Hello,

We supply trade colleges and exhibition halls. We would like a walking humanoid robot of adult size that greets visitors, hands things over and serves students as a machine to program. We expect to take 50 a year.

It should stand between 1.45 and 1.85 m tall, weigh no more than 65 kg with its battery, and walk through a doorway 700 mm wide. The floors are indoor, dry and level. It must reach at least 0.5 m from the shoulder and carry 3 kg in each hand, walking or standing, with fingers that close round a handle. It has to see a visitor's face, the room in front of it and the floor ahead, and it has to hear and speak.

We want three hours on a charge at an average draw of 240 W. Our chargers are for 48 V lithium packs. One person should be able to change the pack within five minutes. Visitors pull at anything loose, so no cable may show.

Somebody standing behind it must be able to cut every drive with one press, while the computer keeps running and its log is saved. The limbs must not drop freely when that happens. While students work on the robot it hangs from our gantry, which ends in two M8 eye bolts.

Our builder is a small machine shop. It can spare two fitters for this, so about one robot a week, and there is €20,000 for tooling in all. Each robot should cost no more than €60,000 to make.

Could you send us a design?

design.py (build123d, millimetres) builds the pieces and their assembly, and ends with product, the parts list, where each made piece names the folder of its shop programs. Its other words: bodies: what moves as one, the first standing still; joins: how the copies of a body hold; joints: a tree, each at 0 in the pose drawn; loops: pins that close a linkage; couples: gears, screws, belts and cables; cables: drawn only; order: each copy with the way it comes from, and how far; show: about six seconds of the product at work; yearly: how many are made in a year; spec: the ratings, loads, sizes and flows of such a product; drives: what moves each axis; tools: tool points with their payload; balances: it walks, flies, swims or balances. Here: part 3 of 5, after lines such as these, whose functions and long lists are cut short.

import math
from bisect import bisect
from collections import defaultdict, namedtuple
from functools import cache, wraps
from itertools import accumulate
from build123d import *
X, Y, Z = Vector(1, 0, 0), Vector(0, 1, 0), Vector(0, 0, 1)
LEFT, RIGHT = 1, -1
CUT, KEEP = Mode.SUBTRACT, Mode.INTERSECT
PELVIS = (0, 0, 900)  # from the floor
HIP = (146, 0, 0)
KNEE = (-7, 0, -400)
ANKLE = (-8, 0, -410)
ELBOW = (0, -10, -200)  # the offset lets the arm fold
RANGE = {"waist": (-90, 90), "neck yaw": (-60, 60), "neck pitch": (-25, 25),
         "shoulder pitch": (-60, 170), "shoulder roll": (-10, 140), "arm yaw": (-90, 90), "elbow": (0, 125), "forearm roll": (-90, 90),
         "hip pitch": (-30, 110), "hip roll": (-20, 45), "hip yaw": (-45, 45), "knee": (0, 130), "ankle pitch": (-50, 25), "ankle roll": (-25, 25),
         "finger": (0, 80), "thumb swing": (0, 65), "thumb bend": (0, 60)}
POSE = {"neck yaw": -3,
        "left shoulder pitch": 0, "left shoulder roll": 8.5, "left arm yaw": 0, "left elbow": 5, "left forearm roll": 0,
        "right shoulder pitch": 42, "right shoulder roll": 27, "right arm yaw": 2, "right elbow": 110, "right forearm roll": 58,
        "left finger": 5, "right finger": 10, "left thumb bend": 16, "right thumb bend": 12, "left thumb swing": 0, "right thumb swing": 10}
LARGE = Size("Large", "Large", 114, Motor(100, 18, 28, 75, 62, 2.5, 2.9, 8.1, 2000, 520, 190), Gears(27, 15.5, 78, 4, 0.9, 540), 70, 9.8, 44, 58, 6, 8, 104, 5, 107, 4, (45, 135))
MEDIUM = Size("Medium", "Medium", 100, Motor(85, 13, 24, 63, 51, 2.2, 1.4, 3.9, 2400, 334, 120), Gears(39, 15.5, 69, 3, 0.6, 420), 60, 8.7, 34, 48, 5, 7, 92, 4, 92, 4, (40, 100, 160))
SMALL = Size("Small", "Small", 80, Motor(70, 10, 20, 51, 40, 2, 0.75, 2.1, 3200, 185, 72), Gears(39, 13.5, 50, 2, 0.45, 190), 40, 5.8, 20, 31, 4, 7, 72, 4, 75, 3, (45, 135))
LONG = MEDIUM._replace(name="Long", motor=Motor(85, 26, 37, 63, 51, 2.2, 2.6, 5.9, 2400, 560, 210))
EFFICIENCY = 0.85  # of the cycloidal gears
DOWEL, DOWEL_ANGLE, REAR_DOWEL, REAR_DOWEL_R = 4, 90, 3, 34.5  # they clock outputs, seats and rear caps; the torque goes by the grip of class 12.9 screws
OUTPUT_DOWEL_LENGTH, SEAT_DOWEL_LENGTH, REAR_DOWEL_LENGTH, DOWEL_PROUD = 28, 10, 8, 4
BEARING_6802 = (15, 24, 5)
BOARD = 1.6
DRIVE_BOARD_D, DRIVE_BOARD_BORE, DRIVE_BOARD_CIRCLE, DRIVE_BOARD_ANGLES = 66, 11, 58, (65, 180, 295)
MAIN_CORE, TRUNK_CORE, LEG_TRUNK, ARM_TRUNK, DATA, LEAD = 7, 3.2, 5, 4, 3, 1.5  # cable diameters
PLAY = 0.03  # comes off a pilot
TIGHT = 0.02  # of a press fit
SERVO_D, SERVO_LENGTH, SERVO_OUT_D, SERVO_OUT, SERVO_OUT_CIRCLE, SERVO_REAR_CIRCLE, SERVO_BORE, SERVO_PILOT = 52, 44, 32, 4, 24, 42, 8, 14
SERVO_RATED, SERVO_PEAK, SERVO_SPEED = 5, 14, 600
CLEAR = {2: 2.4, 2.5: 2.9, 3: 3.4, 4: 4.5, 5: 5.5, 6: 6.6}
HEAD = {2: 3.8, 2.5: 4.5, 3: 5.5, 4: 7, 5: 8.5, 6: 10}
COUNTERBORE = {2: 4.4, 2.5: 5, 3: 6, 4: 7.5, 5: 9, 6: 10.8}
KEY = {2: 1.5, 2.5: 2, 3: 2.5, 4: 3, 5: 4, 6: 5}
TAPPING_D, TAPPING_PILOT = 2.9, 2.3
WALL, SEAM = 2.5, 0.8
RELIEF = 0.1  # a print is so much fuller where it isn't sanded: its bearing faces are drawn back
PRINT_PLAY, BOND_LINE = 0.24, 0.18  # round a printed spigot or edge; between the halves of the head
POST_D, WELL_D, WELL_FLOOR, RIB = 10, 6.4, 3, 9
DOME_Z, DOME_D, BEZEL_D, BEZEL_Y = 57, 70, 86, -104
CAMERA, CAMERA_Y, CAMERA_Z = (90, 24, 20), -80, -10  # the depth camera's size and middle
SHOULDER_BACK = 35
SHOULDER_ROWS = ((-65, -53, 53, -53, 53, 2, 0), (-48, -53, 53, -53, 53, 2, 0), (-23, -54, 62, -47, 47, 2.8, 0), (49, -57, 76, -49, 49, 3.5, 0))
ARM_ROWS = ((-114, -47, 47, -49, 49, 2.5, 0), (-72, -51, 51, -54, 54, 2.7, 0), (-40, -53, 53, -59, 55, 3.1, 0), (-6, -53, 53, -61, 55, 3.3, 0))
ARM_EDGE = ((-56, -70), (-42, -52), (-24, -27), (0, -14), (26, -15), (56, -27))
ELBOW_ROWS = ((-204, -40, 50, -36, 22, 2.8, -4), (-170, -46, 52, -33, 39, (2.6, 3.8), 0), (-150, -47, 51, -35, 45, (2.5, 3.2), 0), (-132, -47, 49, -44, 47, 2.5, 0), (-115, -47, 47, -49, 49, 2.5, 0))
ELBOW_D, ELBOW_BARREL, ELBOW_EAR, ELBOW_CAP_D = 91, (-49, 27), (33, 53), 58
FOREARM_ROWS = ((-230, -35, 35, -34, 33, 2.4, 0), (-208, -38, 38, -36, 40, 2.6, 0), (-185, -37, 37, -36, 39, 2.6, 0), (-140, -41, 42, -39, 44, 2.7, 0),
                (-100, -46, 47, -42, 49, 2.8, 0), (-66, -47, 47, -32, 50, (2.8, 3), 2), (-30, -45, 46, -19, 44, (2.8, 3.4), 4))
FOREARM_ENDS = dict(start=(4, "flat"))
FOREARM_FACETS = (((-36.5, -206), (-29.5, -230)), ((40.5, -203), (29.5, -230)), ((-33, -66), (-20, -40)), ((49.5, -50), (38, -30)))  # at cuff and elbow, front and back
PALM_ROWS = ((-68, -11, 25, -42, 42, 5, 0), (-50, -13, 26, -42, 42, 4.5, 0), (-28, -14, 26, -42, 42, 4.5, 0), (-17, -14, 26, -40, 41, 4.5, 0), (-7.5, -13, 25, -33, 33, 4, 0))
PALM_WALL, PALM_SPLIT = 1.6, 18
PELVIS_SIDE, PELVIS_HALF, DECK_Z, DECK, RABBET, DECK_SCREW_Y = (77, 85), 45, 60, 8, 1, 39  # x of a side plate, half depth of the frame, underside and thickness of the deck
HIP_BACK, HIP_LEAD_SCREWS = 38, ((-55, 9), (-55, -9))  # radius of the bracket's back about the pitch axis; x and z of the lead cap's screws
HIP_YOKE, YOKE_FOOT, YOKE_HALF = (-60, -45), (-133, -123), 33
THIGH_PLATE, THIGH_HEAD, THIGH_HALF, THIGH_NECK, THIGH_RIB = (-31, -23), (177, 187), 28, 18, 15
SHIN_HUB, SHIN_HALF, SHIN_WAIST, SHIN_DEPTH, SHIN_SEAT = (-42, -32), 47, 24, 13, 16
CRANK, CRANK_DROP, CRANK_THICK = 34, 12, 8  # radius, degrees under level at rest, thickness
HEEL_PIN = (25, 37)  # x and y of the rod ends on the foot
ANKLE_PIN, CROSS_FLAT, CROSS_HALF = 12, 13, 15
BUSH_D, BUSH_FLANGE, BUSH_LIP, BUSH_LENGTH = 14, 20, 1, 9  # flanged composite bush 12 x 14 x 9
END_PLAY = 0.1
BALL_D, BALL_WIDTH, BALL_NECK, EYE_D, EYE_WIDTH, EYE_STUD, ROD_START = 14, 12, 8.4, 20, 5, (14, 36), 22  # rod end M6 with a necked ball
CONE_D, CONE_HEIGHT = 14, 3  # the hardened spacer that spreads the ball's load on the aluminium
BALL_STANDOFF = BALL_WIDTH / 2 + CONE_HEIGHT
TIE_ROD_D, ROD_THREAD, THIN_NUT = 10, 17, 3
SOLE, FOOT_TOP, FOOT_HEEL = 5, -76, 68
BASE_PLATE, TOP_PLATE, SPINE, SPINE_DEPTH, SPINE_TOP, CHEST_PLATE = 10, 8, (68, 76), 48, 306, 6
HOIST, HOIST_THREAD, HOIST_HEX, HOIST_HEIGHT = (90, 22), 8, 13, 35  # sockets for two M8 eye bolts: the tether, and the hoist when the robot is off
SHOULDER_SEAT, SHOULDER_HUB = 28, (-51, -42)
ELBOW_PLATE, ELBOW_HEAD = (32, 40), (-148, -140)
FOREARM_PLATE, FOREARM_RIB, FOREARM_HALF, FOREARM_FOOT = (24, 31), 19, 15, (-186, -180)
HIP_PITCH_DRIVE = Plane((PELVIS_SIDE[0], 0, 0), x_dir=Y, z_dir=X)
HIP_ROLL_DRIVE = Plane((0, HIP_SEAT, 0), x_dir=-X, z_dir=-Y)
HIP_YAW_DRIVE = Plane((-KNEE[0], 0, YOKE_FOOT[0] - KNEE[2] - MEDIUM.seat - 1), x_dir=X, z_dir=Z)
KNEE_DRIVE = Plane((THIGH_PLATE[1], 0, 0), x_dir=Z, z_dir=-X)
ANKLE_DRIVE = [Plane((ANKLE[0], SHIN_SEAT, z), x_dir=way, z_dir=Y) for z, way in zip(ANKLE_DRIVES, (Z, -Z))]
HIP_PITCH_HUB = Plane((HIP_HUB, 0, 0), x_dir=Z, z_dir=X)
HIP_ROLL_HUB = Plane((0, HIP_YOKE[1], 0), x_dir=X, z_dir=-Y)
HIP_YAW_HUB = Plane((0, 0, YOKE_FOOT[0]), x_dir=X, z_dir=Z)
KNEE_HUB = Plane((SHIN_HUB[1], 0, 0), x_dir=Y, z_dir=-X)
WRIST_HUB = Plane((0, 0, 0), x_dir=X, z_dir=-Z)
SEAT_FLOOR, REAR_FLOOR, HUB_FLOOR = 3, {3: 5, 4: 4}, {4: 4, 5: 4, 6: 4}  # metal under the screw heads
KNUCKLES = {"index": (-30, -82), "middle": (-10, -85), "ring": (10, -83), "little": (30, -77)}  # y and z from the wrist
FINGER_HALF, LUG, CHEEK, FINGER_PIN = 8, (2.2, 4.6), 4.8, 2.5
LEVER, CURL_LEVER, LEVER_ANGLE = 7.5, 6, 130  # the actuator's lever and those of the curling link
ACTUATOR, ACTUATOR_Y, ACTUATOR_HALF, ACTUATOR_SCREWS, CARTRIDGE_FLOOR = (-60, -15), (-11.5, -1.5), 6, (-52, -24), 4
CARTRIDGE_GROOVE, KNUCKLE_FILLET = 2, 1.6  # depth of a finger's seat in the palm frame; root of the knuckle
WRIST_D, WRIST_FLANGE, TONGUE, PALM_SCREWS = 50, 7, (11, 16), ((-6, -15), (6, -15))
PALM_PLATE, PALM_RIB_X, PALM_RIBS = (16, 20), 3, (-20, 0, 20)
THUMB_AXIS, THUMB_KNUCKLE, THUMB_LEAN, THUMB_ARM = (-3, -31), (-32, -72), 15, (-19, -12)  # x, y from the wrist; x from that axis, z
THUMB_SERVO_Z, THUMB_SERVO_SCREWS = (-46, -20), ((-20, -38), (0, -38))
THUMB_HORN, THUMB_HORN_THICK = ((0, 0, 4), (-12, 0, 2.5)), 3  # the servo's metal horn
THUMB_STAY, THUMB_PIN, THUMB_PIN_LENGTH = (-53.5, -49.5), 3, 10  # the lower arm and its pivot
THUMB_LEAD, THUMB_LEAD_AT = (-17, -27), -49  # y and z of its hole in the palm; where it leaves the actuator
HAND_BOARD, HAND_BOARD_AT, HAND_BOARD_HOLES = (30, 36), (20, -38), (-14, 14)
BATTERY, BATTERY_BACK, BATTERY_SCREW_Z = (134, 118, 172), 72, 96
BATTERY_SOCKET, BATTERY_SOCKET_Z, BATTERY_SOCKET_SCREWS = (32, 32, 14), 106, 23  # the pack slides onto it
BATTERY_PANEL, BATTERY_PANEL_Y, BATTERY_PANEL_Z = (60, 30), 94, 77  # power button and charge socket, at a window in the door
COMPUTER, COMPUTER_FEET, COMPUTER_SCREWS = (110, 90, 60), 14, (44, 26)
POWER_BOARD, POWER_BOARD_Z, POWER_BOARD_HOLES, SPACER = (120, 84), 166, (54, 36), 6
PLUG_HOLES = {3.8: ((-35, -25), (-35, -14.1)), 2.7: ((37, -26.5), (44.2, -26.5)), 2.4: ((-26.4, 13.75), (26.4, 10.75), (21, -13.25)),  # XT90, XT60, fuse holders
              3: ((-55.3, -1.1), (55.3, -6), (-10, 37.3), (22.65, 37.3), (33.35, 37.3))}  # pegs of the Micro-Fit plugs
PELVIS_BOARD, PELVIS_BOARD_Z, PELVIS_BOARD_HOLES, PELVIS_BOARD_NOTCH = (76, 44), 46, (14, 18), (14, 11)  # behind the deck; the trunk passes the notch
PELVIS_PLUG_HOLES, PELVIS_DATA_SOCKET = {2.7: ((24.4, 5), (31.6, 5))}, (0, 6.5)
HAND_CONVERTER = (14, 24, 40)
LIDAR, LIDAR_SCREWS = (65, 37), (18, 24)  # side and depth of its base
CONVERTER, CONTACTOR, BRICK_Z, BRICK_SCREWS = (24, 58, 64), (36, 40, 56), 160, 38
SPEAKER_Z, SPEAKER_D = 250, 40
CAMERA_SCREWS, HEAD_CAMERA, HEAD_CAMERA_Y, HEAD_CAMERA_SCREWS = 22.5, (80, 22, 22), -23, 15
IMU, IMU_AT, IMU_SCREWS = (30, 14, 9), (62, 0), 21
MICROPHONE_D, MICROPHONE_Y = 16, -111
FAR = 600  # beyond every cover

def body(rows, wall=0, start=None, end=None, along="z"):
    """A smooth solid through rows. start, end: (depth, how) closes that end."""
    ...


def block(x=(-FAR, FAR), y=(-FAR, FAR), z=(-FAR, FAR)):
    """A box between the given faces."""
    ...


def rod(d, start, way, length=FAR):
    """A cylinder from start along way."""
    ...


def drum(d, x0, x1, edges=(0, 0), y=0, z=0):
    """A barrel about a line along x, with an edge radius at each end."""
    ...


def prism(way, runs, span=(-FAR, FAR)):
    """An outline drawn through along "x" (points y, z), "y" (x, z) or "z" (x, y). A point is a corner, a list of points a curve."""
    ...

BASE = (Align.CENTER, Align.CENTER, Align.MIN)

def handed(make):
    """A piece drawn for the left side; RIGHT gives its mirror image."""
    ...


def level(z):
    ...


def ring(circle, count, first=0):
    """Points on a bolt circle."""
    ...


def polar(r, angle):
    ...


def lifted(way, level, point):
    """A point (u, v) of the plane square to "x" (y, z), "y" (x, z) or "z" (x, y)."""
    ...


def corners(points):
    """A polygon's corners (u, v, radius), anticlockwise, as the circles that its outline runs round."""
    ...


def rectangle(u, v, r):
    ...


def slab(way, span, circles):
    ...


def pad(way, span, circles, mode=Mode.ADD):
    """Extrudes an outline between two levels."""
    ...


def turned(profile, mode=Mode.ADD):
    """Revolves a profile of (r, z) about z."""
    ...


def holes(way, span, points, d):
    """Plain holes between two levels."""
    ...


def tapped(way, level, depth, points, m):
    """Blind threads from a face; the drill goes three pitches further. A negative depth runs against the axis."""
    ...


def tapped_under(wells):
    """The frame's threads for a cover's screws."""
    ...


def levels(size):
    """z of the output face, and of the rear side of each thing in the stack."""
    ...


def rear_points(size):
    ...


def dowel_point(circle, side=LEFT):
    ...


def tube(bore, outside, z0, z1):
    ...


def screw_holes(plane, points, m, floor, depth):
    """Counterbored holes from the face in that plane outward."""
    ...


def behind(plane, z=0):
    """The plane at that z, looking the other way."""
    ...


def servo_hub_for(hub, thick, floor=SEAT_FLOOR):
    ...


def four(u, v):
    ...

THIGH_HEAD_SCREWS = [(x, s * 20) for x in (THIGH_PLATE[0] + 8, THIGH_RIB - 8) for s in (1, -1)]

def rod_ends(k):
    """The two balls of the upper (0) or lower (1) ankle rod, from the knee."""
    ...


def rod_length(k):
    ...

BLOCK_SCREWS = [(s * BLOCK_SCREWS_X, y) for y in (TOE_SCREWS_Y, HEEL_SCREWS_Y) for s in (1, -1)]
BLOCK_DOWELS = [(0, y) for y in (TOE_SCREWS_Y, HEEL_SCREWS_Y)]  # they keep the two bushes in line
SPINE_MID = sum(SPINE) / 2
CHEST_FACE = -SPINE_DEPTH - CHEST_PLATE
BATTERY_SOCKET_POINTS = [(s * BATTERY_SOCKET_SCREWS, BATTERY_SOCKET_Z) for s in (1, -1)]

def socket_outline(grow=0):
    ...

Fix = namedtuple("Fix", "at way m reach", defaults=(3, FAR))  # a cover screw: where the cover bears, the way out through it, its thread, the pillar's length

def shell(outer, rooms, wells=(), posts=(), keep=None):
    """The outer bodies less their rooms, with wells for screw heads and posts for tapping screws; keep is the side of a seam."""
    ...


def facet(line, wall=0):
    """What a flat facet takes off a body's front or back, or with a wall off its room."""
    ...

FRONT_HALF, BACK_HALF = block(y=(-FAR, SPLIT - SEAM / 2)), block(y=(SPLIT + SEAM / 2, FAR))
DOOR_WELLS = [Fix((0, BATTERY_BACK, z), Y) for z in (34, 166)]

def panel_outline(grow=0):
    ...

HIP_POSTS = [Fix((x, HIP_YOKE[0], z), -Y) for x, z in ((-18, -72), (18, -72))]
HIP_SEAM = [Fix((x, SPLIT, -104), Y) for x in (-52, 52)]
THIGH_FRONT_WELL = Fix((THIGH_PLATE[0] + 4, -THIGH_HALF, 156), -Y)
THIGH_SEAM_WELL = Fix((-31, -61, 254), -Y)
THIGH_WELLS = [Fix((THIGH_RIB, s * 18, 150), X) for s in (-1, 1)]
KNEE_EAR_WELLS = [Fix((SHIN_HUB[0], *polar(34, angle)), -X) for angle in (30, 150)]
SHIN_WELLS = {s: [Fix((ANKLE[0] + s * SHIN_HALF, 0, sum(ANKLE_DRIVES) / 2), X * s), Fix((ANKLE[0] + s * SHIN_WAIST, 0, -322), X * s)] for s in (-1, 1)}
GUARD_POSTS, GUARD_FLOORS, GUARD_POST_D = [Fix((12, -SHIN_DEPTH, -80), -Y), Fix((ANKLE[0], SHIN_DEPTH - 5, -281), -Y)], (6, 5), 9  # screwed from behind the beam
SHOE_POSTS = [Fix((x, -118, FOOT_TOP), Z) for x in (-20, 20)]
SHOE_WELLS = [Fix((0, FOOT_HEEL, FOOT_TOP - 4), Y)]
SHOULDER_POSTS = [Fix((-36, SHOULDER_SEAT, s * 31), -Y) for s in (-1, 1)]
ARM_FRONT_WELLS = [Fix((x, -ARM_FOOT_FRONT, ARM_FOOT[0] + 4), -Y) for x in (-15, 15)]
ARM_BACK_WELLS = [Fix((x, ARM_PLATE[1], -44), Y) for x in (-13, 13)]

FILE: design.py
ELBOW_WELLS = [Fix((ELBOW_PLATE[1], y, -153), X) for y in (-16, 9)]
ELBOW_LID_R, ELBOW_LID_ANGLE = 18.5, 30
ELBOW_LID_WELLS = [Fix((ELBOW_PLATE[1], ELBOW[1] + u, ELBOW[2] + v), X) for u, v in ring(2 * ELBOW_LID_R, 2, ELBOW_LID_ANGLE)]
FOREARM_WELLS = [Fix((FOREARM_PLATE[1], 0, z), X) for z in (-90, -140)]
DRUM_POSTS = [Fix((FOREARM_PLATE[0], y, -54), -X) for y in (-7, 7)]


def about_y(solid):
    """A barrel about x, turned to lie about y."""
    return solid.rotate(Axis.Z, 90)


@handed
def make_shoulder_cap():
    form = dict(end=(49, "y"), along="x")
    with BuildPart() as cap:
        add(shell([body(SHOULDER_ROWS, **form)], [body(SHOULDER_ROWS, WALL, **form)], posts=SHOULDER_POSTS, keep=block(y=(-FAR, SHOULDER_BACK))))
        add(block((-FAR, -20), (SHOULDER_SEAT - RELIEF, FAR)), mode=CUT)  # over the bracket's corners
        add(slab("z", (-FAR, -38.5), rectangle((-52, 60), (-28, 60), 6)), mode=CUT)  # open under the arm
    return cap.part


def arm_half(keep, wells, back=False):
    sleeve = body(ARM_ROWS) - prism("y", [list(ARM_EDGE), (56, 10), (-56, 10)])
    disc = lambda wall: about_y(drum(88 - 2 * wall, SHOULDER_BACK + 1 - wall, 54 - wall, (0, 8 - wall)))  # over the roll output
    with BuildPart() as half:
        add(shell([sleeve, disc(0)] if back else [sleeve], [body(ARM_ROWS, WALL) & block(z=(-FAR, -9)), disc(WALL)] if back else [body(ARM_ROWS, WALL)], wells, keep=keep))
    return half.part


@handed
def make_arm_front_cover():
    return arm_half(FRONT_HALF, ARM_FRONT_WELLS)


@handed
def make_arm_back_cover():
    return arm_half(BACK_HALF, ARM_BACK_WELLS, back=True)


@handed
def make_elbow_cover():
    _, y, z = ELBOW
    x0, x1 = ELBOW_EAR
    with BuildPart() as cover:
        add(shell([body(ELBOW_ROWS), drum(ELBOW_D - 5, x0, x1 - RELIEF, (0, 8), y, z)], [body(ELBOW_ROWS, WALL), drum(ELBOW_D - 5 - 2 * WALL, x0 - 1, x1 - WALL, (0, 6), y, z)], ELBOW_WELLS))
        add(drum(ELBOW_D + 3, -FAR, x0, y=y, z=z), mode=CUT)
        add(block(x=(-FAR, x0), z=(-FAR, z + 30)), mode=CUT)
        add(slab("y", (-FAR, -20), rectangle((-33, x0 - 0.5), (z, z + 52), 3)), mode=CUT)  # the forearm folds into this notch
        add(drum(ELBOW_CAP_D - 10, x0, FAR, y=y, z=z), mode=CUT)  # way to the output screws
    return cover.part


def make_elbow_cap():
    r = ELBOW_CAP_D / 2
    with BuildPart() as cap:
        turned([(0, -2), (r - 5 - PRINT_PLAY, -2), (r - 5 - PRINT_PLAY, 0), (r, 0), (r, 1), (r - 1, 2), (r - 7, 2), (r - 8, 1.2), (r - 11, 1.2), (r - 12, 0.4), (0, 0.4)])
        pad("z", (-0.4, 1), [(0, s * 9, 1.6) for s in (1, -1)], CUT)  # slot
    return cap.part


def make_elbow_lid():
    """The outer cap: screwed, as the elbow's output screws and the lead's plug lie behind it"""
    foot, points = ELBOW_PLATE[1] - ELBOW_EAR[1], ring(2 * ELBOW_LID_R, 2)
    with BuildPart() as lid:
        add(make_elbow_cap())
        add([rod(POST_D, (*p, foot), Z, -foot) for p in points])
        holes("z", (foot, foot + WELL_FLOOR), points, CLEAR[3])
        holes("z", (foot + WELL_FLOOR, 3), points, WELL_D)
    return lid.part


def make_elbow_drum():
    x0, x1 = ELBOW_BARREL
    face = FOREARM_PLATE[0]
    with BuildPart() as barrel:
        add(drum(ELBOW_D, x0 + 2 + RELIEF, x1, (5, 0)))
        add(block((face - 14, face - RELIEF), (-13, 13), (-60, -40)))  # lug on the forearm link
        add(drum(ELBOW_D - 2 * WALL, x0 + 2 + WALL, FAR, (3, 0)), mode=CUT)
        add(drum(ELBOW_CAP_D - 10, -FAR, 0), mode=CUT)  # seat of the round cap
        add(block((face - RELIEF, FAR), (-32, 32), (-FAR, -20)), mode=CUT)
        add(block((x0 + 6, x0 + 24), (-18, 18), (-FAR, -20)), mode=CUT)  # cable window, inside the forearm
        add(drum(ELBOW_D + 2, 8, 9) - drum(ELBOW_D - 1.6, 0, 20) - block(z=(-FAR, -38)), mode=CUT)  # seam line
        add([rod(TAPPING_PILOT, f.at, f.way, 11) for f in DRUM_POSTS], mode=CUT)
    return barrel.part


@handed
def make_forearm_sleeve():
    with BuildPart() as sleeve:
        outer, room = (body(FOREARM_ROWS, wall, **FOREARM_ENDS).cut(*(facet(line, wall) for line in FOREARM_FACETS)) for wall in (0, WALL))
        add(shell([outer], [room], FOREARM_WELLS))
        add(drum(ELBOW_D + 1.2, -FAR, FAR), mode=CUT)
        add(rod(SERVO_D + 1.5, (0, 0, -200), -Z), mode=CUT)
    return sleeve.part


# ---------------------------------------------------------------- hand

PUSH_PIN, ANCHOR_PIN = polar(LEVER, -LEVER_ANGLE), polar(CURL_LEVER, LEVER_ANGLE)
CURL_PIN = polar(CURL_LEVER, -LEVER_ANGLE)  # from the middle joint
CARTRIDGE_BACK = ACTUATOR_Y[0] - CARTRIDGE_FLOOR
ROD_Y = sum(ACTUATOR_Y) / 2
THUMB_PLANE = Plane((THUMB_KNUCKLE[0], 0, THUMB_KNUCKLE[1]), x_dir=lifted("y", 0, polar(1, -90 - THUMB_LEAN)), z_dir=-Y)  # from the swing axis


def curl_length(digit):
    return round(math.dist(ANCHOR_PIN, (digit.first + CURL_PIN[0], CURL_PIN[1])), 2)


def make_knuckle_frame():
    """Carries one actuator and the knuckle's two lugs."""
    front = ACTUATOR[1]
    with BuildPart() as frame:
        pad("z", (-ACTUATOR_HALF, ACTUATOR_HALF), corners([(ACTUATOR[0], CARTRIDGE_BACK, 0), (front + 4, CARTRIDGE_BACK, 0), (front + 4, 7.5, 0), (front, 7.5, 0), (front, ACTUATOR_Y[0], KNUCKLE_FILLET), (ACTUATOR[0], ACTUATOR_Y[0], 0)]))
        pad("z", (-LUG[1], LUG[1]), [(0, 0, 3.2), (*ANCHOR_PIN, 2.9), (front + 4, 7.5, 0), (front + 4, -2.4, 0)])
        add(block((front, FAR), (ROD_Y - 2.5, FAR), (-LUG[0], LUG[0])), mode=CUT)
        holes("z", (-FINGER_HALF, FINGER_HALF), [(0, 0)], FINGER_PIN + PLAY)
        holes("z", (-FINGER_HALF, FINGER_HALF), [ANCHOR_PIN], FINGER_PIN - TIGHT)
        holes("y", (CARTRIDGE_BACK, ACTUATOR_Y[0]), [(u, 0) for u in ACTUATOR_SCREWS], CLEAR[2])
    return frame.part


def make_first_link(digit):
    """The light link: two cheeks, joined across the finger's back."""
    end = digit.first
    with BuildPart() as link:
        pad("z", (-FINGER_HALF, FINGER_HALF), [(*PUSH_PIN, 2.7), (10, -5, 4.5), (end - 8, -5, 4.5), (end, 0, 5.5), (end - 9, 3, 4), (11, 3, 4), (0, 0, 4.6)])
        add(block(y=(-7.3, FAR), z=(-CHEEK, CHEEK)), mode=CUT)
        for span in ((-20, 11), (end - 10, end + 20)):
            pad("y", (-12, 0), rectangle(span, (-CHEEK, CHEEK), 2.1), CUT)
        holes("z", (-FINGER_HALF, FINGER_HALF), [(0, 0), PUSH_PIN, (end, 0)], FINGER_PIN - TIGHT)
    return link.part


def make_finger_pad(digit):
    with BuildPart() as rubber:
        pad("z", (0, 3), rectangle((12, digit.first - 9), (-FINGER_HALF + 1, FINGER_HALF - 1), 2.5))
    return rubber.part


def make_tip(digit):
    """The black tip, drawn from the middle joint."""
    end = digit.second
    rows = ((7, -8, 7.5, -7.8, 7.8, 3.2, 0), (end / 2, -6, 9, -7.8, 7.8, 2.8, 0), (end, -1, 11, -7, 7, 2.3, 0))
    with BuildPart() as tip:
        add(body(rows, end=(7, "dome"), along="x"))
        pad("z", (-LUG[1], LUG[1]), [(*CURL_PIN, 2.5), (9, -6, 0), (9, 5, 0), (0, 0, 3.8)])
        add(block(x=(-FAR, 6.8), z=(-LUG[0], LUG[0])), mode=CUT)
        holes("z", (-FINGER_HALF, FINGER_HALF), [(0, 0)], FINGER_PIN + PLAY)
        holes("z", (-FINGER_HALF, FINGER_HALF), [CURL_PIN], FINGER_PIN + PLAY)
    return tip.part


def make_curl_link(digit):
    """Crosses from the knuckle frame to the tip, so that the tip curls with the first link"""
    with BuildPart() as link:
        pad("z", (-2, 2), [(0, 0, 2.3), (curl_length(digit), 0, 2.3)])
        pad("z", (-2, 2), [(5, -5.2, 3.5)], CUT)  # clears the knuckle's pin
        holes("z", (-2, 2), [(0, 0)], FINGER_PIN + PLAY)
        holes("z", (-2, 2), [(curl_length(digit), 0)], FINGER_PIN - TIGHT)
    return link.part


def make_finger_actuator():
    """Bought: motor, lead screw, position sensor and driver in one case"""
    with BuildPart() as case:
        pad("x", ACTUATOR, rectangle(ACTUATOR_Y, (-ACTUATOR_HALF, ACTUATOR_HALF), 1.5))
        pad("z", (-ACTUATOR_HALF, ACTUATOR_HALF), [(ACTUATOR[1], ACTUATOR_Y[0], KNUCKLE_FILLET + 0.2)], CUT)
        holes("x", (ACTUATOR[1], ACTUATOR[1] - 14), [(ROD_Y, 0)], 3.06)
        holes("y", (ACTUATOR_Y[0], ACTUATOR_Y[0] + 3.2), [(u, 0) for u in ACTUATOR_SCREWS], 2)
    return case.part


def make_actuator_rod():
    """Its head has a cross slot for the first link's pin."""
    u = PUSH_PIN[0]
    with BuildPart() as plunger:
        add(rod(3, (u - 1.5, ROD_Y, 0), -X, u - ACTUATOR[1] + 12.4))
        pad("z", (-1.9, 1.9), rectangle((u - 2.4, u + 2.4), (-9.9, -3.4), 1.5))
        pad("z", (-2, 2), [(u, v, FINGER_PIN / 2 + PLAY) for v in (-LEVER - 0.15, PUSH_PIN[1] + 0.15)], CUT)
    return plunger.part

def make_wrist_flange():
    with BuildPart() as flange:
        pad("z", (-WRIST_FLANGE, 0), [(0, 0, WRIST_D / 2)])
        pad("z", (-22, -WRIST_FLANGE), rectangle((TONGUE[0] + 1, TONGUE[1]), (-12, 12), 1))
        servo_hub_for(WRIST_HUB, WRIST_FLANGE)
        holes("x", TONGUE, PALM_SCREWS, 3)
    return flange.part


PALM_WELLS = [Fix((PALM_RIB_X, y, -54), -X, 2) for y in PALM_RIBS[:2]]
HAND_BACK_WELLS = [Fix((PALM_PLATE[1], y, -44), X, 2) for y in PALM_RIBS[::2]]
CARTRIDGE_POINTS = [(y, z - u) for y, z in KNUCKLES.values() for u in ACTUATOR_SCREWS]
HAND_BOARD_POINTS = [(HAND_BOARD_AT[0], HAND_BOARD_AT[1] + v) for v in HAND_BOARD_HOLES]


@handed
def make_palm_frame():
    with BuildPart() as palm:
        pad("x", PALM_PLATE, corners([(-35, -66, 3), (35, -66, 3), (35, -19, 5), (20, -9, 4), (-20, -9, 4), (-35, -19, 5)]))
        for y in PALM_RIBS:
            pad("x", (PALM_RIB_X, PALM_PLATE[0]), [(y, -56, 2.8), (y, -26 if y == 0 else -22, 2.8)])
        for y, z in KNUCKLES.values():  # a groove for each finger
            pad("x", (PALM_PLATE[0], PALM_PLATE[0] + CARTRIDGE_GROOVE), rectangle((y - ACTUATOR_HALF - 0.1, y + ACTUATOR_HALF + 0.1), (z, z - ACTUATOR[0] + 3.2), 3.1), CUT)
        holes("x", PALM_PLATE, PALM_SCREWS, CLEAR[3])
        holes("x", PALM_PLATE, CARTRIDGE_POINTS, CLEAR[2])
        tapped("x", PALM_RIB_X, 5, [*THUMB_SERVO_SCREWS, *HAND_BOARD_POINTS], 2)
        tapped_under(PALM_WELLS + HAND_BACK_WELLS)
    return palm.part


def palm_half(keep, wells):
    with BuildPart() as half:
        add(shell([body(PALM_ROWS)], [body(PALM_ROWS, PALM_WALL)], wells, keep=keep))
        add(block((-FAR, 5), (-FAR, THUMB_AXIS[1] + 8), (THUMB_ARM[0] - 1, FAR)), mode=CUT)  # the thumb swings here
        add(block((-FAR, 3), (-FAR, THUMB_AXIS[1] + 6.5), (THUMB_STAY[0] - 0.7, THUMB_SERVO_Z[0] + 0.5)), mode=CUT)  # and its lower arm
        add(block((THUMB_AXIS[0] - 2, THUMB_AXIS[0] + 2), (-FAR, THUMB_AXIS[1] + 2), (THUMB_STAY[0] - THUMB_PIN_LENGTH - 1, THUMB_STAY[0])), mode=CUT)  # way of that arm's pin
        add(rod(5, (0, *THUMB_LEAD), -X), mode=CUT)  # way of its lead
    return half.part


@handed
def make_palm_cover():
    return palm_half(block(x=(-FAR, PALM_SPLIT - 0.2)), PALM_WELLS)


@handed
def make_hand_back():
    return palm_half(block(x=(PALM_SPLIT + 0.2, FAR)), HAND_BACK_WELLS)


def make_thumb_base():
    """The black ball of the thumb: a socket for its actuator, with one arm on the swing servo's horn and one on a pin under the servo."""
    rows = ((-63, -18, 1.5, -9, 9, 4, 0), (-38, -19.5, 3.5, -11, 11, 3.6, 0), (ACTUATOR[1] - 0.5, -19, 5, -10.5, 10.5, 3.6, 0))
    with BuildPart() as base:
        add(THUMB_PLANE.location * body(rows, start=(3, "flat"), along="x"))
        pad("z", THUMB_ARM, [(0, 0, 6.5), (-24, 0, 7)])
        pad("z", THUMB_STAY, [(0, 0, 4.5), (-26, 0, 6)])
        add(THUMB_PLANE.location * block((ACTUATOR[0] - 0.3, 0), (CARTRIDGE_BACK, ACTUATOR_Y[1] + 0.3), (-ACTUATOR_HALF - 0.3, ACTUATOR_HALF + 0.3)), mode=CUT)
        for u in ACTUATOR_SCREWS:
            add([THUMB_PLANE.location * rod(d, (u, CARTRIDGE_BACK - floor, 0), -Y, 10) for d, floor in ((CLEAR[2], 0), (COUNTERBORE[2], 1.5))], mode=CUT)
        add(THUMB_PLANE.location * rod(4, (THUMB_LEAD_AT, ROD_Y, 0), Y, 14), mode=CUT)  # way of the actuator's lead
        pad("z", (THUMB_ARM[0], THUMB_ARM[0] + THUMB_HORN_THICK + RELIEF), [(u, v, r + 0.1) for u, v, r in THUMB_HORN], CUT)
        holes("z", THUMB_ARM, [(0, 0)], CLEAR[2])
        holes("z", THUMB_STAY, [(0, 0)], THUMB_PIN - 0.05)
    return base.part


def make_thumb_servo():
    """Bought, drawn from its output axis"""
    z0, z1 = THUMB_SERVO_Z
    with BuildPart() as case:
        pad("z", THUMB_SERVO_Z, [(0, 0, 6), (5, 33, 1), (-5, 33, 1)])
        holes("z", (z1, z1 - 5), [(0, 0)], 5.06)
        holes("z", (z0, z0 + 3.5), [(0, 0)], THUMB_PIN + 0.05)  # its rear bearing
        holes("x", (-6, 6), [(y - THUMB_AXIS[1], z) for y, z in THUMB_SERVO_SCREWS], CLEAR[2])
    return case.part


def make_thumb_servo_output():
    """The splined shaft with its steel horn."""
    top = THUMB_ARM[0] + THUMB_HORN_THICK
    with BuildPart() as shaft:
        pad("z", (THUMB_SERVO_Z[1] - 5, top), [(0, 0, 2.5)])
        pad("z", (THUMB_ARM[0], top), list(THUMB_HORN))
        holes("z", (top, top - 6), [(0, 0)], 2)
    return shaft.part


def make_hand_board():
    w, h = HAND_BOARD
    with BuildPart() as board:
        pad("z", (0, BOARD), rectangle((-w / 2, w / 2), (-h / 2, h / 2), 0))
        holes("z", (0, BOARD), [(0, v) for v in HAND_BOARD_HOLES], 2.2)
    return board.part



def make_power_board():
    w, h = POWER_BOARD
    with BuildPart() as board:
        pad("z", (0, BOARD), rectangle((-w / 2, w / 2), (-h / 2, h / 2), 0))
        holes("z", (0, BOARD), four(*POWER_BOARD_HOLES), 3.2)
        for d, points in PLUG_HOLES.items():
            holes("z", (0, BOARD), points, d)
    return board.part


def make_pelvis_board():
    (w, h), (gap, deep) = PELVIS_BOARD, PELVIS_BOARD_NOTCH
    with BuildPart() as board:
        pad("z", (0, BOARD), rectangle((-w / 2, w / 2), (-h / 2, h / 2), 0))
        pad("z", (0, BOARD), rectangle((-gap / 2, gap / 2), (h / 2 - deep, h), 1), CUT)
        holes("z", (0, BOARD), [(s * PELVIS_BOARD_HOLES[0], PELVIS_BOARD_HOLES[1]) for s in (1, -1)], 3.2)
        for d, points in PELVIS_PLUG_HOLES.items():
            holes("z", (0, BOARD), points, d)
    return board.part


def make_servo_case():
    """z = 0 is its rear face."""
    r = SERVO_D / 2
    with BuildPart() as case:
        turned([(SERVO_BORE / 2, 0), (r - 0.5, 0), (r, 0.5), (r, SERVO_LENGTH - 1), (r - 1, SERVO_LENGTH), (SERVO_OUT_D / 2 + 0.05, SERVO_LENGTH), (SERVO_OUT_D / 2 + 0.05, SERVO_LENGTH - 8), (SERVO_BORE / 2, SERVO_LENGTH - 8)])
        holes("z", (0, 7), ring(SERVO_REAR_CIRCLE, 4, 45), 3)
        add(block((0, 7), (-2.5, 2.5), (0, 3)), mode=CUT)  # its socket
    return case.part


def make_servo_output():
    face, pilot = SERVO_LENGTH + SERVO_OUT, (SERVO_PILOT - PLAY) / 2
    with BuildPart() as output:
        turned([(SERVO_BORE / 2, SERVO_LENGTH - 8), (SERVO_OUT_D / 2, SERVO_LENGTH - 8), (SERVO_OUT_D / 2, face), (pilot, face), (pilot, face + 2), (SERVO_BORE / 2, face + 2)])
        holes("z", (face, face - 7), ring(SERVO_OUT_CIRCLE, 4, 45), 3)
    return output.part


def make_battery():
    w, d, h = BATTERY
    with BuildPart() as pack:
        pad("y", (BATTERY_BACK - d, BATTERY_BACK), rectangle((-w / 2, w / 2), (BASE_PLATE, BASE_PLATE + h), 5))
        pad("y", (SPINE_DEPTH, SPINE_DEPTH + 3), rectangle((-SPINE[1] - 1, SPINE[1] + 1), (BATTERY_SCREW_Z - 14, BATTERY_SCREW_Z + 14), 3))
        add(block((-9, 9), z=(0, BASE_PLATE + 9)), mode=CUT)  # over the waist cable
        add(block((-40, 40), (BATTERY_BACK - 14, FAR), (120, 142)), mode=CUT)  # grip
        pad("y", (BATTERY_BACK - d, CHEST_FACE + BATTERY_SOCKET[1] / 2 + 0.5), socket_outline(0.2), CUT)  # its contacts
        pad("y", (BATTERY_BACK, BATTERY_PANEL_Y), panel_outline())
        add([rod(16, (s * 14, BATTERY_PANEL_Y, BATTERY_PANEL_Z), Y, 5) for s in (1, -1)])  # power button and charge socket
        add(rod(11, (-14, BATTERY_PANEL_Y - 3, BATTERY_PANEL_Z), Y), mode=CUT)
        holes("y", (SPINE_DEPTH, SPINE_DEPTH + 3), [(s * SPINE_MID, BATTERY_SCREW_Z) for s in (1, -1)], CLEAR[4])
        add([rod(3, f.at, -Y, 7) for f in DOOR_WELLS], mode=CUT)
    return pack.part


def make_battery_socket():
    """Blind-mate: its nose passes the chest plate and enters the pack."""
    _, d, h = BATTERY_SOCKET
    with BuildPart() as socket:
        pad("y", (CHEST_FACE - d / 2, CHEST_FACE + d / 2), socket_outline())
        chamfer(socket.edges().group_by(Axis.Y)[-1], 1)
        pad("y", (CHEST_FACE - 3, CHEST_FACE), [(*p, h / 2 + 2) for p in BATTERY_SOCKET_POINTS])
        holes("y", (CHEST_FACE - 3, CHEST_FACE), BATTERY_SOCKET_POINTS, CLEAR[3])
    return socket.part


def make_hoist_socket():
    """z = 0 is the face that bears on the top plate."""
    with BuildPart() as socket:
        with BuildSketch():
            RegularPolygon(HOIST_HEX / 2, 6, major_radius=False)
        extrude(amount=HOIST_HEIGHT)
        add(rod(HOIST_THREAD, (0, 0, 0), -Z, 10))
        holes("z", (HOIST_HEIGHT, HOIST_HEIGHT - 16), [(0, 0)], HOIST_THREAD)
    return socket.part


def make_hand_converter():
    """Drawn in the forearm, on the link's inner face; its screws share the sleeve's two threads."""
    (high, wide, long), points = HAND_CONVERTER, [f.at[1:] for f in FOREARM_WELLS]
    middle = sum(z for _, z in points) / 2
    with BuildPart() as converter:
        pad("x", (FOREARM_RIB - 3, FOREARM_RIB), rectangle((-wide / 2, wide / 2), (points[1][1] - 5, points[0][1] + 5), 4))
        pad("x", (FOREARM_RIB - high, FOREARM_RIB - 3), rectangle((-wide / 2, wide / 2), (middle - long / 2, middle + long / 2), 2))
        holes("x", (FOREARM_RIB - 3, FOREARM_RIB), points, CLEAR[3])
    return converter.part


def make_computer():
    """z = 0 is the top of its feet; the fan blows to the back."""
    w, d, h = COMPUTER
    with BuildPart() as computer:
        pad("z", (-COMPUTER_FEET - h, -COMPUTER_FEET), rectangle((-w / 2, w / 2), (-d / 2, d / 2), 5))
        add([rod(8, (*p, 0), -Z, COMPUTER_FEET) for p in four(*COMPUTER_SCREWS)])
        holes("z", (0, -8), four(*COMPUTER_SCREWS), 3)
        holes("y", (d / 2, d / 2 - 6), [(s * 27, -COMPUTER_FEET - h / 2) for s in (1, -1)], 46)
    return computer.part


def make_lidar():
    """z = 0 is its base."""
    side, depth = LIDAR
    r = DOME_D / 2
    with BuildPart() as lidar:
        pad("z", (0, depth - 2), rectangle((-side / 2, side / 2), (-side / 2, side / 2), 8))
        with BuildSketch(Plane.XZ):
            with BuildLine():
                Polyline((0, depth + 11 + 30), (0, depth - 2), (r, depth - 2), (r, depth + 11))
                TangentArc((0, depth + 11 + 30), (r, depth + 11), tangent=(1, 0))
            make_face()
        revolve(axis=Axis.Z)
        holes("z", (0, 7), four(*LIDAR_SCREWS), 3)
    return lidar.part


def make_depth_camera():
    w, d, h = CAMERA
    with BuildPart() as camera:
        pad("y", (-d / 2, d / 2), rectangle((-w / 2, w / 2), (-h / 2, h / 2), 5))
        holes("y", (-d / 2, 0.5 - d / 2), [(u, 0) for u in (-32, -12, 18, 33)], 9)
        holes("z", (h / 2, h / 2 - 7), [(s * CAMERA_SCREWS, 4) for s in (1, -1)], 3)
    return camera.part


def make_stereo_camera():
    w, d, h = HEAD_CAMERA
    with BuildPart() as camera:
        pad("y", (-d / 2, d / 2), rectangle((-w / 2, w / 2), (0, h), 6))
        add([rod(14, (s * 30, -d / 2, h / 2), -Y, 4) for s in (1, -1)])
        screw_holes(Plane.XY, [(s * HEAD_CAMERA_SCREWS, 0) for s in (1, -1)], 3, 4, h)
    return camera.part


def make_brick(sizes):
    """A converter or contactor on its flange; z = 0 is the flange."""
    high, wide, long = sizes
    with BuildPart() as brick:
        pad("z", (0, 3), rectangle((-BRICK_SCREWS - 6, BRICK_SCREWS + 6), (-wide / 2, wide / 2), 4))
        pad("z", (3, high), rectangle((-long / 2, long / 2), (-wide / 2, wide / 2), 4))
        holes("z", (0, 3), [(s * BRICK_SCREWS, 0) for s in (1, -1)], CLEAR[4])
    return brick.part


def make_inertial_unit():
    w, d, h = IMU
    with BuildPart() as unit:
        pad("z", (0, h), rectangle((-w / 2, w / 2), (-d / 2, d / 2), 2))
        screw_holes(Plane.XY, [(s * IMU_SCREWS / 2, 0) for s in (1, -1)], 3, 4, h)
    return unit.part


def make_speaker():
    r = SPEAKER_D / 2
    with BuildPart() as speaker:
        turned([(0, 0), (r, 0), (r, 16), (r - 2, 16), (6, 10), (0, 12)])
        pad("z", (0, 3), [(r + 4, 0, 4), (0, 0, 9), (-r - 4, 0, 4), (0, 0, 9)])
        holes("z", (0, 3), [(s * (r + 4), 0) for s in (1, -1)], CLEAR[3])
    return speaker.part


def make_microphone():
    with BuildPart() as microphone:
        Cylinder(MICROPHONE_D / 2, 5, align=BASE)
    return microphone.part


def make_stop_button():
    """For a 22 mm panel hole; z = 0 is the panel's face."""
    with BuildPart() as button:
        turned([(0, -38), (11, -38), (11, 0), (14.5, 0), (14.5, 6), (9, 6), (9, 12), (19, 12), (19, 18), (14, 22), (0, 23)])
    return button.part


def make_panel_nut():
    with BuildPart() as nut:
        with BuildSketch():
            RegularPolygon(15.5, 6)
            Circle(11, mode=CUT)
        extrude(amount=5)
    return nut.part


def make_bush():
    """z = 0 is the underside of its flange."""
    with BuildPart() as bush:
        tube(ANKLE_PIN + PLAY, BUSH_D, BUSH_LIP - BUSH_LENGTH, 0)
        tube(ANKLE_PIN + PLAY, BUSH_FLANGE, 0, BUSH_LIP)
    return bush.part


def make_rod_end():
    """The ball's centre is the origin, the stud points to -z."""
    with BuildPart() as eye:
        pad("y", (-EYE_WIDTH / 2, EYE_WIDTH / 2), [(0, 0, EYE_D / 2), (0, -EYE_STUD[0], 3)])
        add(rod(6, (0, 0, -EYE_STUD[0] + 2), -Z, EYE_STUD[1] - EYE_STUD[0] + 2))
        Sphere(BALL_D / 2 + PLAY, rotation=(90, 0, 0), mode=CUT)
    return eye.part


def make_rod_end_ball():
    with BuildPart() as ball:
        Sphere(BALL_D / 2)
        add(block(z=(-BALL_WIDTH / 2, BALL_WIDTH / 2)), mode=KEEP)
        Cylinder(BALL_NECK / 2, BALL_WIDTH)
        Cylinder(3, BALL_WIDTH, mode=CUT)
    return ball.part


def make_cone_spacer():
    with BuildPart() as cone:
        turned([(3, 0), (CONE_D / 2, 0), (CONE_D / 2, 0.7), (BALL_NECK / 2 + 0.2, CONE_HEIGHT), (3, CONE_HEIGHT)])
    return cone.part


def make_spacer():
    with BuildPart() as spacer:
        tube(3.2, 6, 0, SPACER)
    return spacer.part


def make_thin_nut():
    with BuildPart() as nut:
        with BuildSketch():
            RegularPolygon(5, 6, major_radius=False)
            Circle(3, mode=CUT)
        extrude(amount=THIN_NUT)
    return nut.part


def make_pin(d, length):
    with BuildPart() as pin:
        turned([(0, 0), (0.4 * d, 0), (d / 2, 0.1 * d), (d / 2, length - 0.1 * d), (0.4 * d, length), (0, length)])
    return pin.part


def make_screw(m, length):
    with BuildPart() as screw:
        turned([(0, -length), (0.39 * m, -length), (m / 2, 0.12 * m - length), (m / 2, 0), (HEAD[m] / 2, 0), (HEAD[m] / 2, 0.9 * m), (0.45 * HEAD[m], m), (0, m)])
        with BuildSketch(Plane.XY.offset(m)):
            RegularPolygon(KEY[m] / 2, 6, major_radius=False)
        extrude(amount=-0.55 * m, mode=CUT)
    return screw.part


def make_tapping_screw(length):
    r = TAPPING_D / 2
    with BuildPart() as screw:
        turned([(0, -length), (0.3, -length), (r, 2.3 - length), (r, 0), (2.75, 0), (2.75, 1.4), (1.8, 2.4), (0, 2.4)])
    return screw.part


# ---------------------------------------------------------------- putting it together

PLACES, BODIES = defaultdict(list), defaultdict(list)
JOINS, JOINTS, LOOPS, COUPLES, DRIVES, CABLES, TOOLS = [], [], [], [], [], [], []
LINKS = {}


def numbers(v):
    return [round(c, 5) + 0.0 for c in v]


class Link:
    """What is given for the left side is mirrored for the right."""

    def __init__(self, name, place, side=LEFT):
        self.name, self.place, self.side = name, place, side
        self.hand = "Left" if side == LEFT else "Right"
        LINKS.setdefault(name, self)

    def mirrored(self, v):
        return Vector(self.side * Vector(v).X, Vector(v).Y, Vector(v).Z)

    def point(self, p):
        return (self.place * Pos(self.mirrored(p))).position

    def way(self, v):
        return self.point(v) - self.point((0, 0, 0))

    def spot(self, plane):
        return self.place * Plane(self.mirrored(plane.origin), x_dir=self.mirrored(plane.x_dir), z_dir=self.mirrored(plane.z_dir)).location

    def at(self, plane):
        """The same body, measured from that plane."""
        return Link(self.name, self.spot(plane))

    def put(self, piece, plane=None):
        """A copy, as drawn or standing on a plane."""
        PLACES[piece].append(self.spot(plane) if plane else self.place)
        BODIES[self.name].append(copy := f"{piece}-{len(PLACES[piece])}")
        return copy

    def step(self, copies, way, travel):
        return {"put": [copies] if isinstance(copies, str) else copies, "from": numbers(self.way(way)), "travel": travel}

    def path(self, copies, *moves):
        return {"put": [copies] if isinstance(copies, str) else copies, "path": [numbers(self.way(m)) for m in moves]}

    def fit(self, piece, way, travel, plane=None):
        return self.step(self.put(piece, plane), way, travel)

    def group(self, name, steps, way, travel):
        """Built aside, then brought in."""
        return [{"group": name, "steps": steps}, self.step("@" + name, way, travel)]

    def screws(self, m, length, points, way):
        """Screws whose heads bear at those points and look along way."""
        piece = f"Tapping screw {m}x{length}" if m == TAPPING_D else f"Screw M{m}x{length}"
        return self.step([self.put(piece, Plane(p, z_dir=way)) for p in points], way, length + 6)

    def hinge(self, joint, name, origin, axis, limits=None, angle=0, centre=(0, 0, 0), kind="hinge"):
        """The next link, measured from origin; the axis runs through centre of that link."""
        axis = self.mirrored(axis) * self.side
        turn = Pos(self.mirrored(centre)) * Location((0, 0, 0), axis, angle) * Pos(-self.mirrored(centre))
        link = Link(name, self.place * Pos(self.mirrored(origin)) * turn, self.side)
        link.joint = {"name": joint, "type": kind, "on": self.name, "moves": name, "at": numbers(link.point(centre)), "axis": numbers(self.way(self.mirrored(axis)))}
        if limits:
            link.joint["range"] = [a - angle for a in limits]
        JOINTS.append(link.joint)
        return link

    def axis(self, joint, name, origin, axis, centre=(0, 0, 0), paired=True):
        """One of the robot's axes."""
        prefix = self.hand.lower() + " " if paired else ""
        return self.hinge(prefix + joint, prefix + name, origin, axis, RANGE[joint], POSE.get(prefix + joint, 0), centre)


def join(kind, *pairs):
    JOINS.extend([a, b, kind] for a, b in pairs)


def module(size, carrier, drive, driven, hub, joint, front, lead, turn):
    """A joint module between two links: its steps, and the copies of its motor. The output is turned so that its dowel meets the link's hole."""
    at, n, shared, name = levels(size), size.name, size.family, joint["name"]
    case, out = carrier.at(drive), Link(driven.name, driven.spot(hub.offset(-at.out)) * Rot(0, 0, turn))
    rotor = Link(name + " rotor", case.place)
    JOINTS.append({"name": name + " rotor", "type": "hinge", "on": carrier.name, "moves": rotor.name, "at": numbers(case.point((0, 0, 0))), "axis": joint["axis"]})
    housing, stator, sleeve, shaft, magnets = (link.put(f"{n} {p}") for link, p in ((case, "housing"), (case, "motor stator"), (out, "cable tube"), (rotor, "rotor shaft"), (rotor, "motor rotor")))
    gear, outer, retainer, seal = (case.put(f"{shared} {p}") for p in ("reducer ring gear", "output bearing outer ring", "bearing retainer", "lip seal"))
    flange, discs, inner = (out.put(f"{shared} {p}") for p in ("output flange", "reducer carrier", "output bearing inner ring"))
    eccentric = rotor.put(f"{shared} reducer eccentric")
    cap = case.put(f"{shared} rear cap", level(at.end - levels(MEDIUM if size is LONG else size).end))
    rear_race, front_race = ([link.put("Rotor bearing outer ring", level(z)), rotor.put("Rotor bearing inner ring", level(z))] for link, z in ((case, at.gears - BEARING_6802[2]), (out, at.bearing)))
    motor_ring, output_ring = rotor.put("Motor encoder ring", level(at.end + 2)), out.put("Output encoder ring", level(at.end + 2))
    board_plane = behind(Plane.XY, at.end - 0.5)
    board = case.put("Drive board", board_plane)
    dowel = out.put("Output dowel", Plane((*dowel_point(size.out_circle), at.bearing - DOWEL_PROUD + 0.5)))
    seat_dowel = case.put("Seat dowel", Plane((*dowel_point(size.seat_circle), DOWEL_PROUD - SEAT_DOWEL_LENGTH))) if front else case.put("Rear dowel", Plane((-REAR_DOWEL_R, 0, at.rear - DOWEL_PROUD)))
    join("glue", (stator, housing), (gear, housing), (magnets, shaft), (motor_ring, shaft), (sleeve, flange), (output_ring, sleeve))
    join("press", (eccentric, shaft), (inner, flange), (seal, retainer), (rear_race[0], housing), (front_race[0], flange), (rear_race[1], shaft), (front_race[1], shaft),
         (dowel, flange), (seat_dowel, housing if front else cap))
    COUPLES.append({"follows": name + " rotor", "drive": name, "ratio": -size.gears.ratio if joint["on"] == carrier.name else size.gears.ratio, "between": [eccentric, discs], "unit": True})
    long = -at.rear + 10
    wired = [{"put": [board]}, case.fit(f"Grommet {lead}", Z, 10, board_plane)] if lead else None
    steps = [{"put": [housing]}, case.step(rear_race, Z, long), case.step(stator, -Z, 50),
             *case.group(name + " rotor", [{"put": [shaft]}, case.step(magnets, -Z, 40), case.step(motor_ring, -Z, 10)], -Z, long),
             case.step([gear, discs, eccentric], Z, 40),
             *case.group(name + " output", [{"put": [flange]}, case.step(sleeve, -Z, 20), case.step(front_race, -Z, long), case.step([outer, inner], -Z, long), case.step(dowel, Z, 35)], Z, long),
             case.step(retainer, Z, 20), case.step(seal, Z, 20), case.step(output_ring, -Z, 10),
             *case.group(name + " cap", [{"put": [cap]}, *(case.group(name + " board", wired, Z, 10) if lead else [case.step(board, Z, 10)]),
                                         case.screws(2.5, 6, [(*polar(DRIVE_BOARD_CIRCLE / 2, a), at.end - 0.5) for a in DRIVE_BOARD_ANGLES], Z)], -Z, 10),
             case.step(seat_dowel, Z if front else -Z, 15)]
    if front and shared != MEDIUM.name:
        steps.append(case.screws(size.rear_screw, 14, [(*p, at.rear + size.rear_screw + 0.5) for p in rear_points(size)], -Z))
    elif front:
        steps.append(case.screws(size.rear_screw, 20, [(*p, at.rear) for p in rear_points(size)], -Z))
    return steps, [stator, magnets]


def drive_entry(joint, size, motor, gain=1, **more):
    ratio = size.gears.ratio * EFFICIENCY * gain
    return {"joint": joint["name"], "by": motor, "rated": int(size.motor.rated * ratio), "peak": int(size.motor.peak * ratio), "speed": int(size.motor.rpm * 6 / size.gears.ratio), "brake": False, **more}


def mounted(size, carrier, drive, driven, hub, joint, rear=0, crank=False, through=True):
    """A module screwed to the link that carries it: by its face, or by its rear with that much metal under the heads. through: it has a lead of its own."""
    lead = through and (ARM_TRUNK if size is SMALL else LEG_TRUNK)
    steps, motor = module(size, carrier, drive, driven, hub, joint, not rear, lead, 180 * (driven.side == RIGHT and not crank))
    case, m = carrier.at(drive), size.rear_screw
    if not crank:
        DRIVES.append(drive_entry(joint, size, motor))
    joint["motor"] = motor
    if rear:
        return [*case.group(joint["name"] + " module", steps, Z, 10), case.screws(m, 25 if rear > 6 else 22, [(*p, levels(size).rear - rear) for p in rear_points(size)], -Z)]
    return [*case.group(joint["name"] + " module", steps, -Z, 100), case.screws(size.seat_screw, 12, [(*p, SEAT_FLOOR) for p in ring(size.seat_circle, 6)], Z)]


def output_screws(link, hub, size):
    m = size.out_screw
    return link.at(hub).screws(m, 30 if m == 4 else 35, [(*p, HUB_FLOOR[m]) for p in ring(size.out_circle, 6)], Z)


def servo(carrier, seat, driven, hub, joint, floor=SEAT_FLOOR):
    case = carrier.at(seat)
    parts = [case.put("Servo actuator case"), driven.put("Servo actuator output", hub.offset(-SERVO_LENGTH - SERVO_OUT))]
    DRIVES.append({"joint": joint["name"], "by": parts, "rated": SERVO_RATED, "peak": SERVO_PEAK, "speed": SERVO_SPEED, "brake": False})
    return [case.step(parts, Z, 10), case.screws(3, floor // 2 * 2 + 6, [(*p, -floor) for p in ring(SERVO_REAR_CIRCLE, 4, 45)], -Z)]


def servo_screws(link, hub, floor=SEAT_FLOOR):
    return link.at(hub).screws(3, floor // 2 * 2 + 6, [(*p, floor) for p in ring(SERVO_OUT_CIRCLE, 4, 45)], Z)


def well_screws(link, wells, m=None, length=None):
    """Screws down the wells of a cover."""
    f = wells[0]
    return link.screws(m or f.m, length or {2: 5, 3: 8}[f.m], [Vector(w.at) + w.way * WELL_FLOOR * w.m / 3 for w in wells], f.way)


def post_screws(link, posts, through, length):
    """Tapping screws through that much metal into the posts of a cover."""
    return link.screws(TAPPING_D, length, [Vector(f.at) - f.way * through for f in posts], -posts[0].way)


def build_ankle(shin):
    """Cross, foot, and the two modules that move it through cranks and rods."""
    side = shin.hand.lower()
    cross = shin.axis("ankle pitch", "ankle cross", ANKLE, -X)
    foot = cross.axis("ankle roll", "foot", (0, 0, 0), Y)
    steps, rods, motors = [], [], []
    for k, (word, s) in enumerate((("upper", -1), ("lower", 1))):
        top, bottom = rod_ends(k)
        hub = Plane(ANKLE_DRIVE[k].offset(levels(SMALL).out).origin, x_dir=lifted("y", 0, polar(1, -CRANK_DROP if s > 0 else 180 + CRANK_DROP)), z_dir=Y)
        crank = shin.hinge(f"{side} {word} crank", f"{side} {word} crank", (0, 0, 0), Y, centre=hub.origin)
        steps += [*mounted(SMALL, shin, ANKLE_DRIVE[k], crank, hub, crank.joint, crank=True, through=k == 0), crank.fit("Ankle crank", Y, 10, hub), output_screws(crank, hub, SMALL)]
        motors.append(crank.joint["motor"])
        down, pin = (bottom - top).normalized(), X * s
        tie = crank.hinge(f"{side} {word} rod", f"{side} {word} rod", (0, 0, 0), down, centre=top, kind="ball")
        LOOPS.append({"between": [tie.name, foot.name], "type": "ball", "at": numbers(shin.point(bottom))})
        start = ((bottom - top).length - rod_length(k)) / 2
        bar = tie.put(f"{word.title()} tie rod", Plane(top + down * start, z_dir=down))
        ends = [{"put": [bar]}]
        for centre, out, way, holder, at in ((top, -down, Y, crank, top), (bottom, down, pin, foot, bottom - Vector(ANKLE))):
            parts = [tie.put("Rod end", Plane(centre, x_dir=way.cross(out), z_dir=out)), holder.put("Rod end ball", Plane(at, z_dir=way))]
            ends += [tie.fit("Lock nut M6", out, 10, Plane(centre - out * start, z_dir=out)), tie.step(parts, out, 25)]
        rods += [{"group": tie.name, "steps": ends}, shin.path("@" + tie.name, Y * 0.1 + pin * 0.1, Y * 60),
                 crank.fit("Cone spacer", Z, 20, Plane(top - Y * BALL_STANDOFF, z_dir=Y)), foot.fit("Cone spacer", Y, 20, Plane(bottom - Vector(ANKLE) - pin * BALL_STANDOFF, z_dir=pin)),
                 crank.screws(6, 22, [top + Y * BALL_WIDTH / 2], Y), foot.screws(6, 30, [bottom - Vector(ANKLE) + pin * BALL_WIDTH / 2], pin)]
    DRIVES.append(drive_entry(cross.joint, SMALL, motors[0], 2 * HEEL_PIN[1] / CRANK * 0.9, **{"with": foot.joint["name"]}))
    DRIVES.append(drive_entry(foot.joint, SMALL, motors[1], 2 * HEEL_PIN[0] / CRANK * 0.9, **{"with": cross.joint["name"]}))
    gap = CROSS_FLAT + END_PLAY + BUSH_LIP
    for s in (1, -1):
        bush = shin.put("Ankle bush", Plane(Vector(ANKLE) + X * s * gap, z_dir=-X * s))
        join("press", (bush, shin.beam))
        steps.append(shin.path(bush, -X * s * 11, -Z * 40))
    spider, pin = cross.put("Ankle cross", Plane((0, 0, 0), x_dir=X, z_dir=Y)), cross.put("Ankle pin", Plane((-SHIN_WAIST, 0, 0), z_dir=X))
    join("press", (pin, spider))
    steps += [cross.step(spider, -Z, 40), cross.step(pin, X, 60)]
    for piece, s, point in zip(("Toe block", "Heel block"), (-1, 1), BLOCK_DOWELS):
        pillow, bush = foot.put(piece), foot.put("Ankle bush", Plane(Y * s * (CROSS_HALF + BUSH_LIP), z_dir=-Y * s))
        dowel = foot.put("Seat dowel", Plane((*point, FOOT_TOP - DOWEL_PROUD)))
        join("press", (bush, pillow), (dowel, pillow))
        steps += foot.group(f"{side} {piece.lower()}", [{"put": [pillow]}, foot.step(bush, -Y * s, 15), foot.step(dowel, -Z, 15)], Y * s, 20)
    plate, sole = foot.put("Foot plate"), foot.put("Sole", Plane((0, 0, -PELVIS[2] - KNEE[2] - ANKLE[2]), x_dir=X * foot.side, z_dir=Z))
    join("glue", (sole, plate))
    shoe = [{"put": [plate]}, foot.fit(f"{foot.hand} shoe", Z, 30), post_screws(foot, SHOE_POSTS, 4, 13), well_screws(foot, SHOE_WELLS)]
    return steps + rods, [*foot.group(foot.name, shoe, -Z, 120), foot.screws(5, 14, [(*p, FOOT_TOP - 4) for p in BLOCK_SCREWS], -Z), foot.step(sole, -Z, 10)]

def build_leg(pelvis):
    """The leg's steps, from the hip bracket down, and the module that stands in the pelvis."""
    hand = pelvis.hand
    hip = pelvis.axis("hip pitch", "hip", HIP, -X)
    yoke = hip.axis("hip roll", "thigh yoke", (0, 0, 0), -Y)
    thigh = yoke.axis("hip yaw", "thigh", KNEE, Z, centre=(-KNEE[0], 0, HIP_YAW_DRIVE.origin.Z))
    shin = thigh.axis("knee", "shin", (0, 0, 0), X)
    side = [{"put": [pelvis.put("Pelvis side", Plane.XY)]}, *mounted(LARGE, pelvis, HIP_PITCH_DRIVE, hip, HIP_PITCH_HUB, hip.joint)]
    steps = [hip.fit(f"{hand} hip bracket", X, 20), output_screws(hip, HIP_PITCH_HUB, LARGE),
             *mounted(LONG, hip, HIP_ROLL_DRIVE, yoke, HIP_ROLL_HUB, yoke.joint),
             hip.fit("Hip lead cap", Y, 20, Plane((0, 0, 0), x_dir=X, z_dir=Y)), hip.screws(2, 8, [(x, HIP_BACK + 2, z) for x, z in HIP_LEAD_SCREWS], Y)]
    cover = yoke.put(f"{hand} hip cover")
    upper = [{"put": [thigh.put("Thigh beam", Plane.XY)]}, thigh.fit("Thigh head", Z, 10, Plane.XY), thigh.screws(5, 16, [(*p, THIGH_HEAD[0] + RABBET + 3.5) for p in THIGH_HEAD_SCREWS], Z),
             *mounted(MEDIUM, thigh, HIP_YAW_DRIVE, yoke, HIP_YAW_HUB, thigh.joint, rear=REAR_FLOOR[4]),
             *mounted(LARGE, thigh, KNEE_DRIVE, shin, KNEE_HUB, shin.joint), yoke.fit("Thigh yoke", Z, 10), output_screws(yoke, HIP_YAW_HUB, MEDIUM),
             thigh.fit(f"{hand} thigh outer shell", X, 120), well_screws(thigh, THIGH_WELLS),
             thigh.fit(f"{hand} thigh inner shell", -X, 120), well_screws(thigh, [THIGH_FRONT_WELL]), well_screws(thigh, [THIGH_SEAM_WELL], TAPPING_D, 9.5)]
    shin.beam = shin.put(f"{hand} shin beam")
    ankle, foot = build_ankle(shin)
    shells, guard = [shin.put(f"{hand} shin {word} shell") for word in ("inner", "outer")], shin.put(f"{hand} knee guard")
    upper += [*shin.group(shin.name, [{"put": [shin.beam]}, *ankle], -X, 120), output_screws(shin, KNEE_HUB, LARGE),
              shin.fit("Knee ear", -X, 30, Plane.XY), well_screws(shin, KNEE_EAR_WELLS)]
    for half, s in zip(shells, (-1, 1)):
        upper += [shin.step(half, X * s, 100), well_screws(shin, SHIN_WELLS[s])]
    upper += [shin.step(guard, -Y, 80), *(post_screws(shin, [f], floor, 16) for f, floor in zip(GUARD_POSTS, GUARD_FLOORS)), *foot]
    steps += [{"group": thigh.name, "steps": upper}, yoke.path("@" + thigh.name, -Y * 5, -Y * 200), output_screws(yoke, HIP_ROLL_HUB, LONG),
              yoke.step(cover, -Y, 120), post_screws(yoke, HIP_POSTS, HIP_YOKE[1] - HIP_YOKE[0], 25),
              yoke.fit(f"{hand} hip back cover", Y, 120), well_screws(yoke, HIP_SEAM, TAPPING_D, 13)]
    return side, steps


def curl(digit, bend):
    """For a bend of the first link: that of the tip on it, and the curling link's direction."""
    middle = Vector(polar(digit.first, bend))
    reach = Vector(ANCHOR_PIN) - middle
    opening = math.acos((reach.length ** 2 + CURL_LEVER ** 2 - curl_length(digit) ** 2) / (2 * reach.length * CURL_LEVER))
    angle = math.degrees(math.atan2(reach.Y, reach.X) + opening)
    end = middle + Vector(polar(CURL_LEVER, angle)) - Vector(ANCHOR_PIN)
    return (angle + LEVER_ANGLE - bend + 180) % 360 - 180, math.degrees(math.atan2(end.Y, end.X))
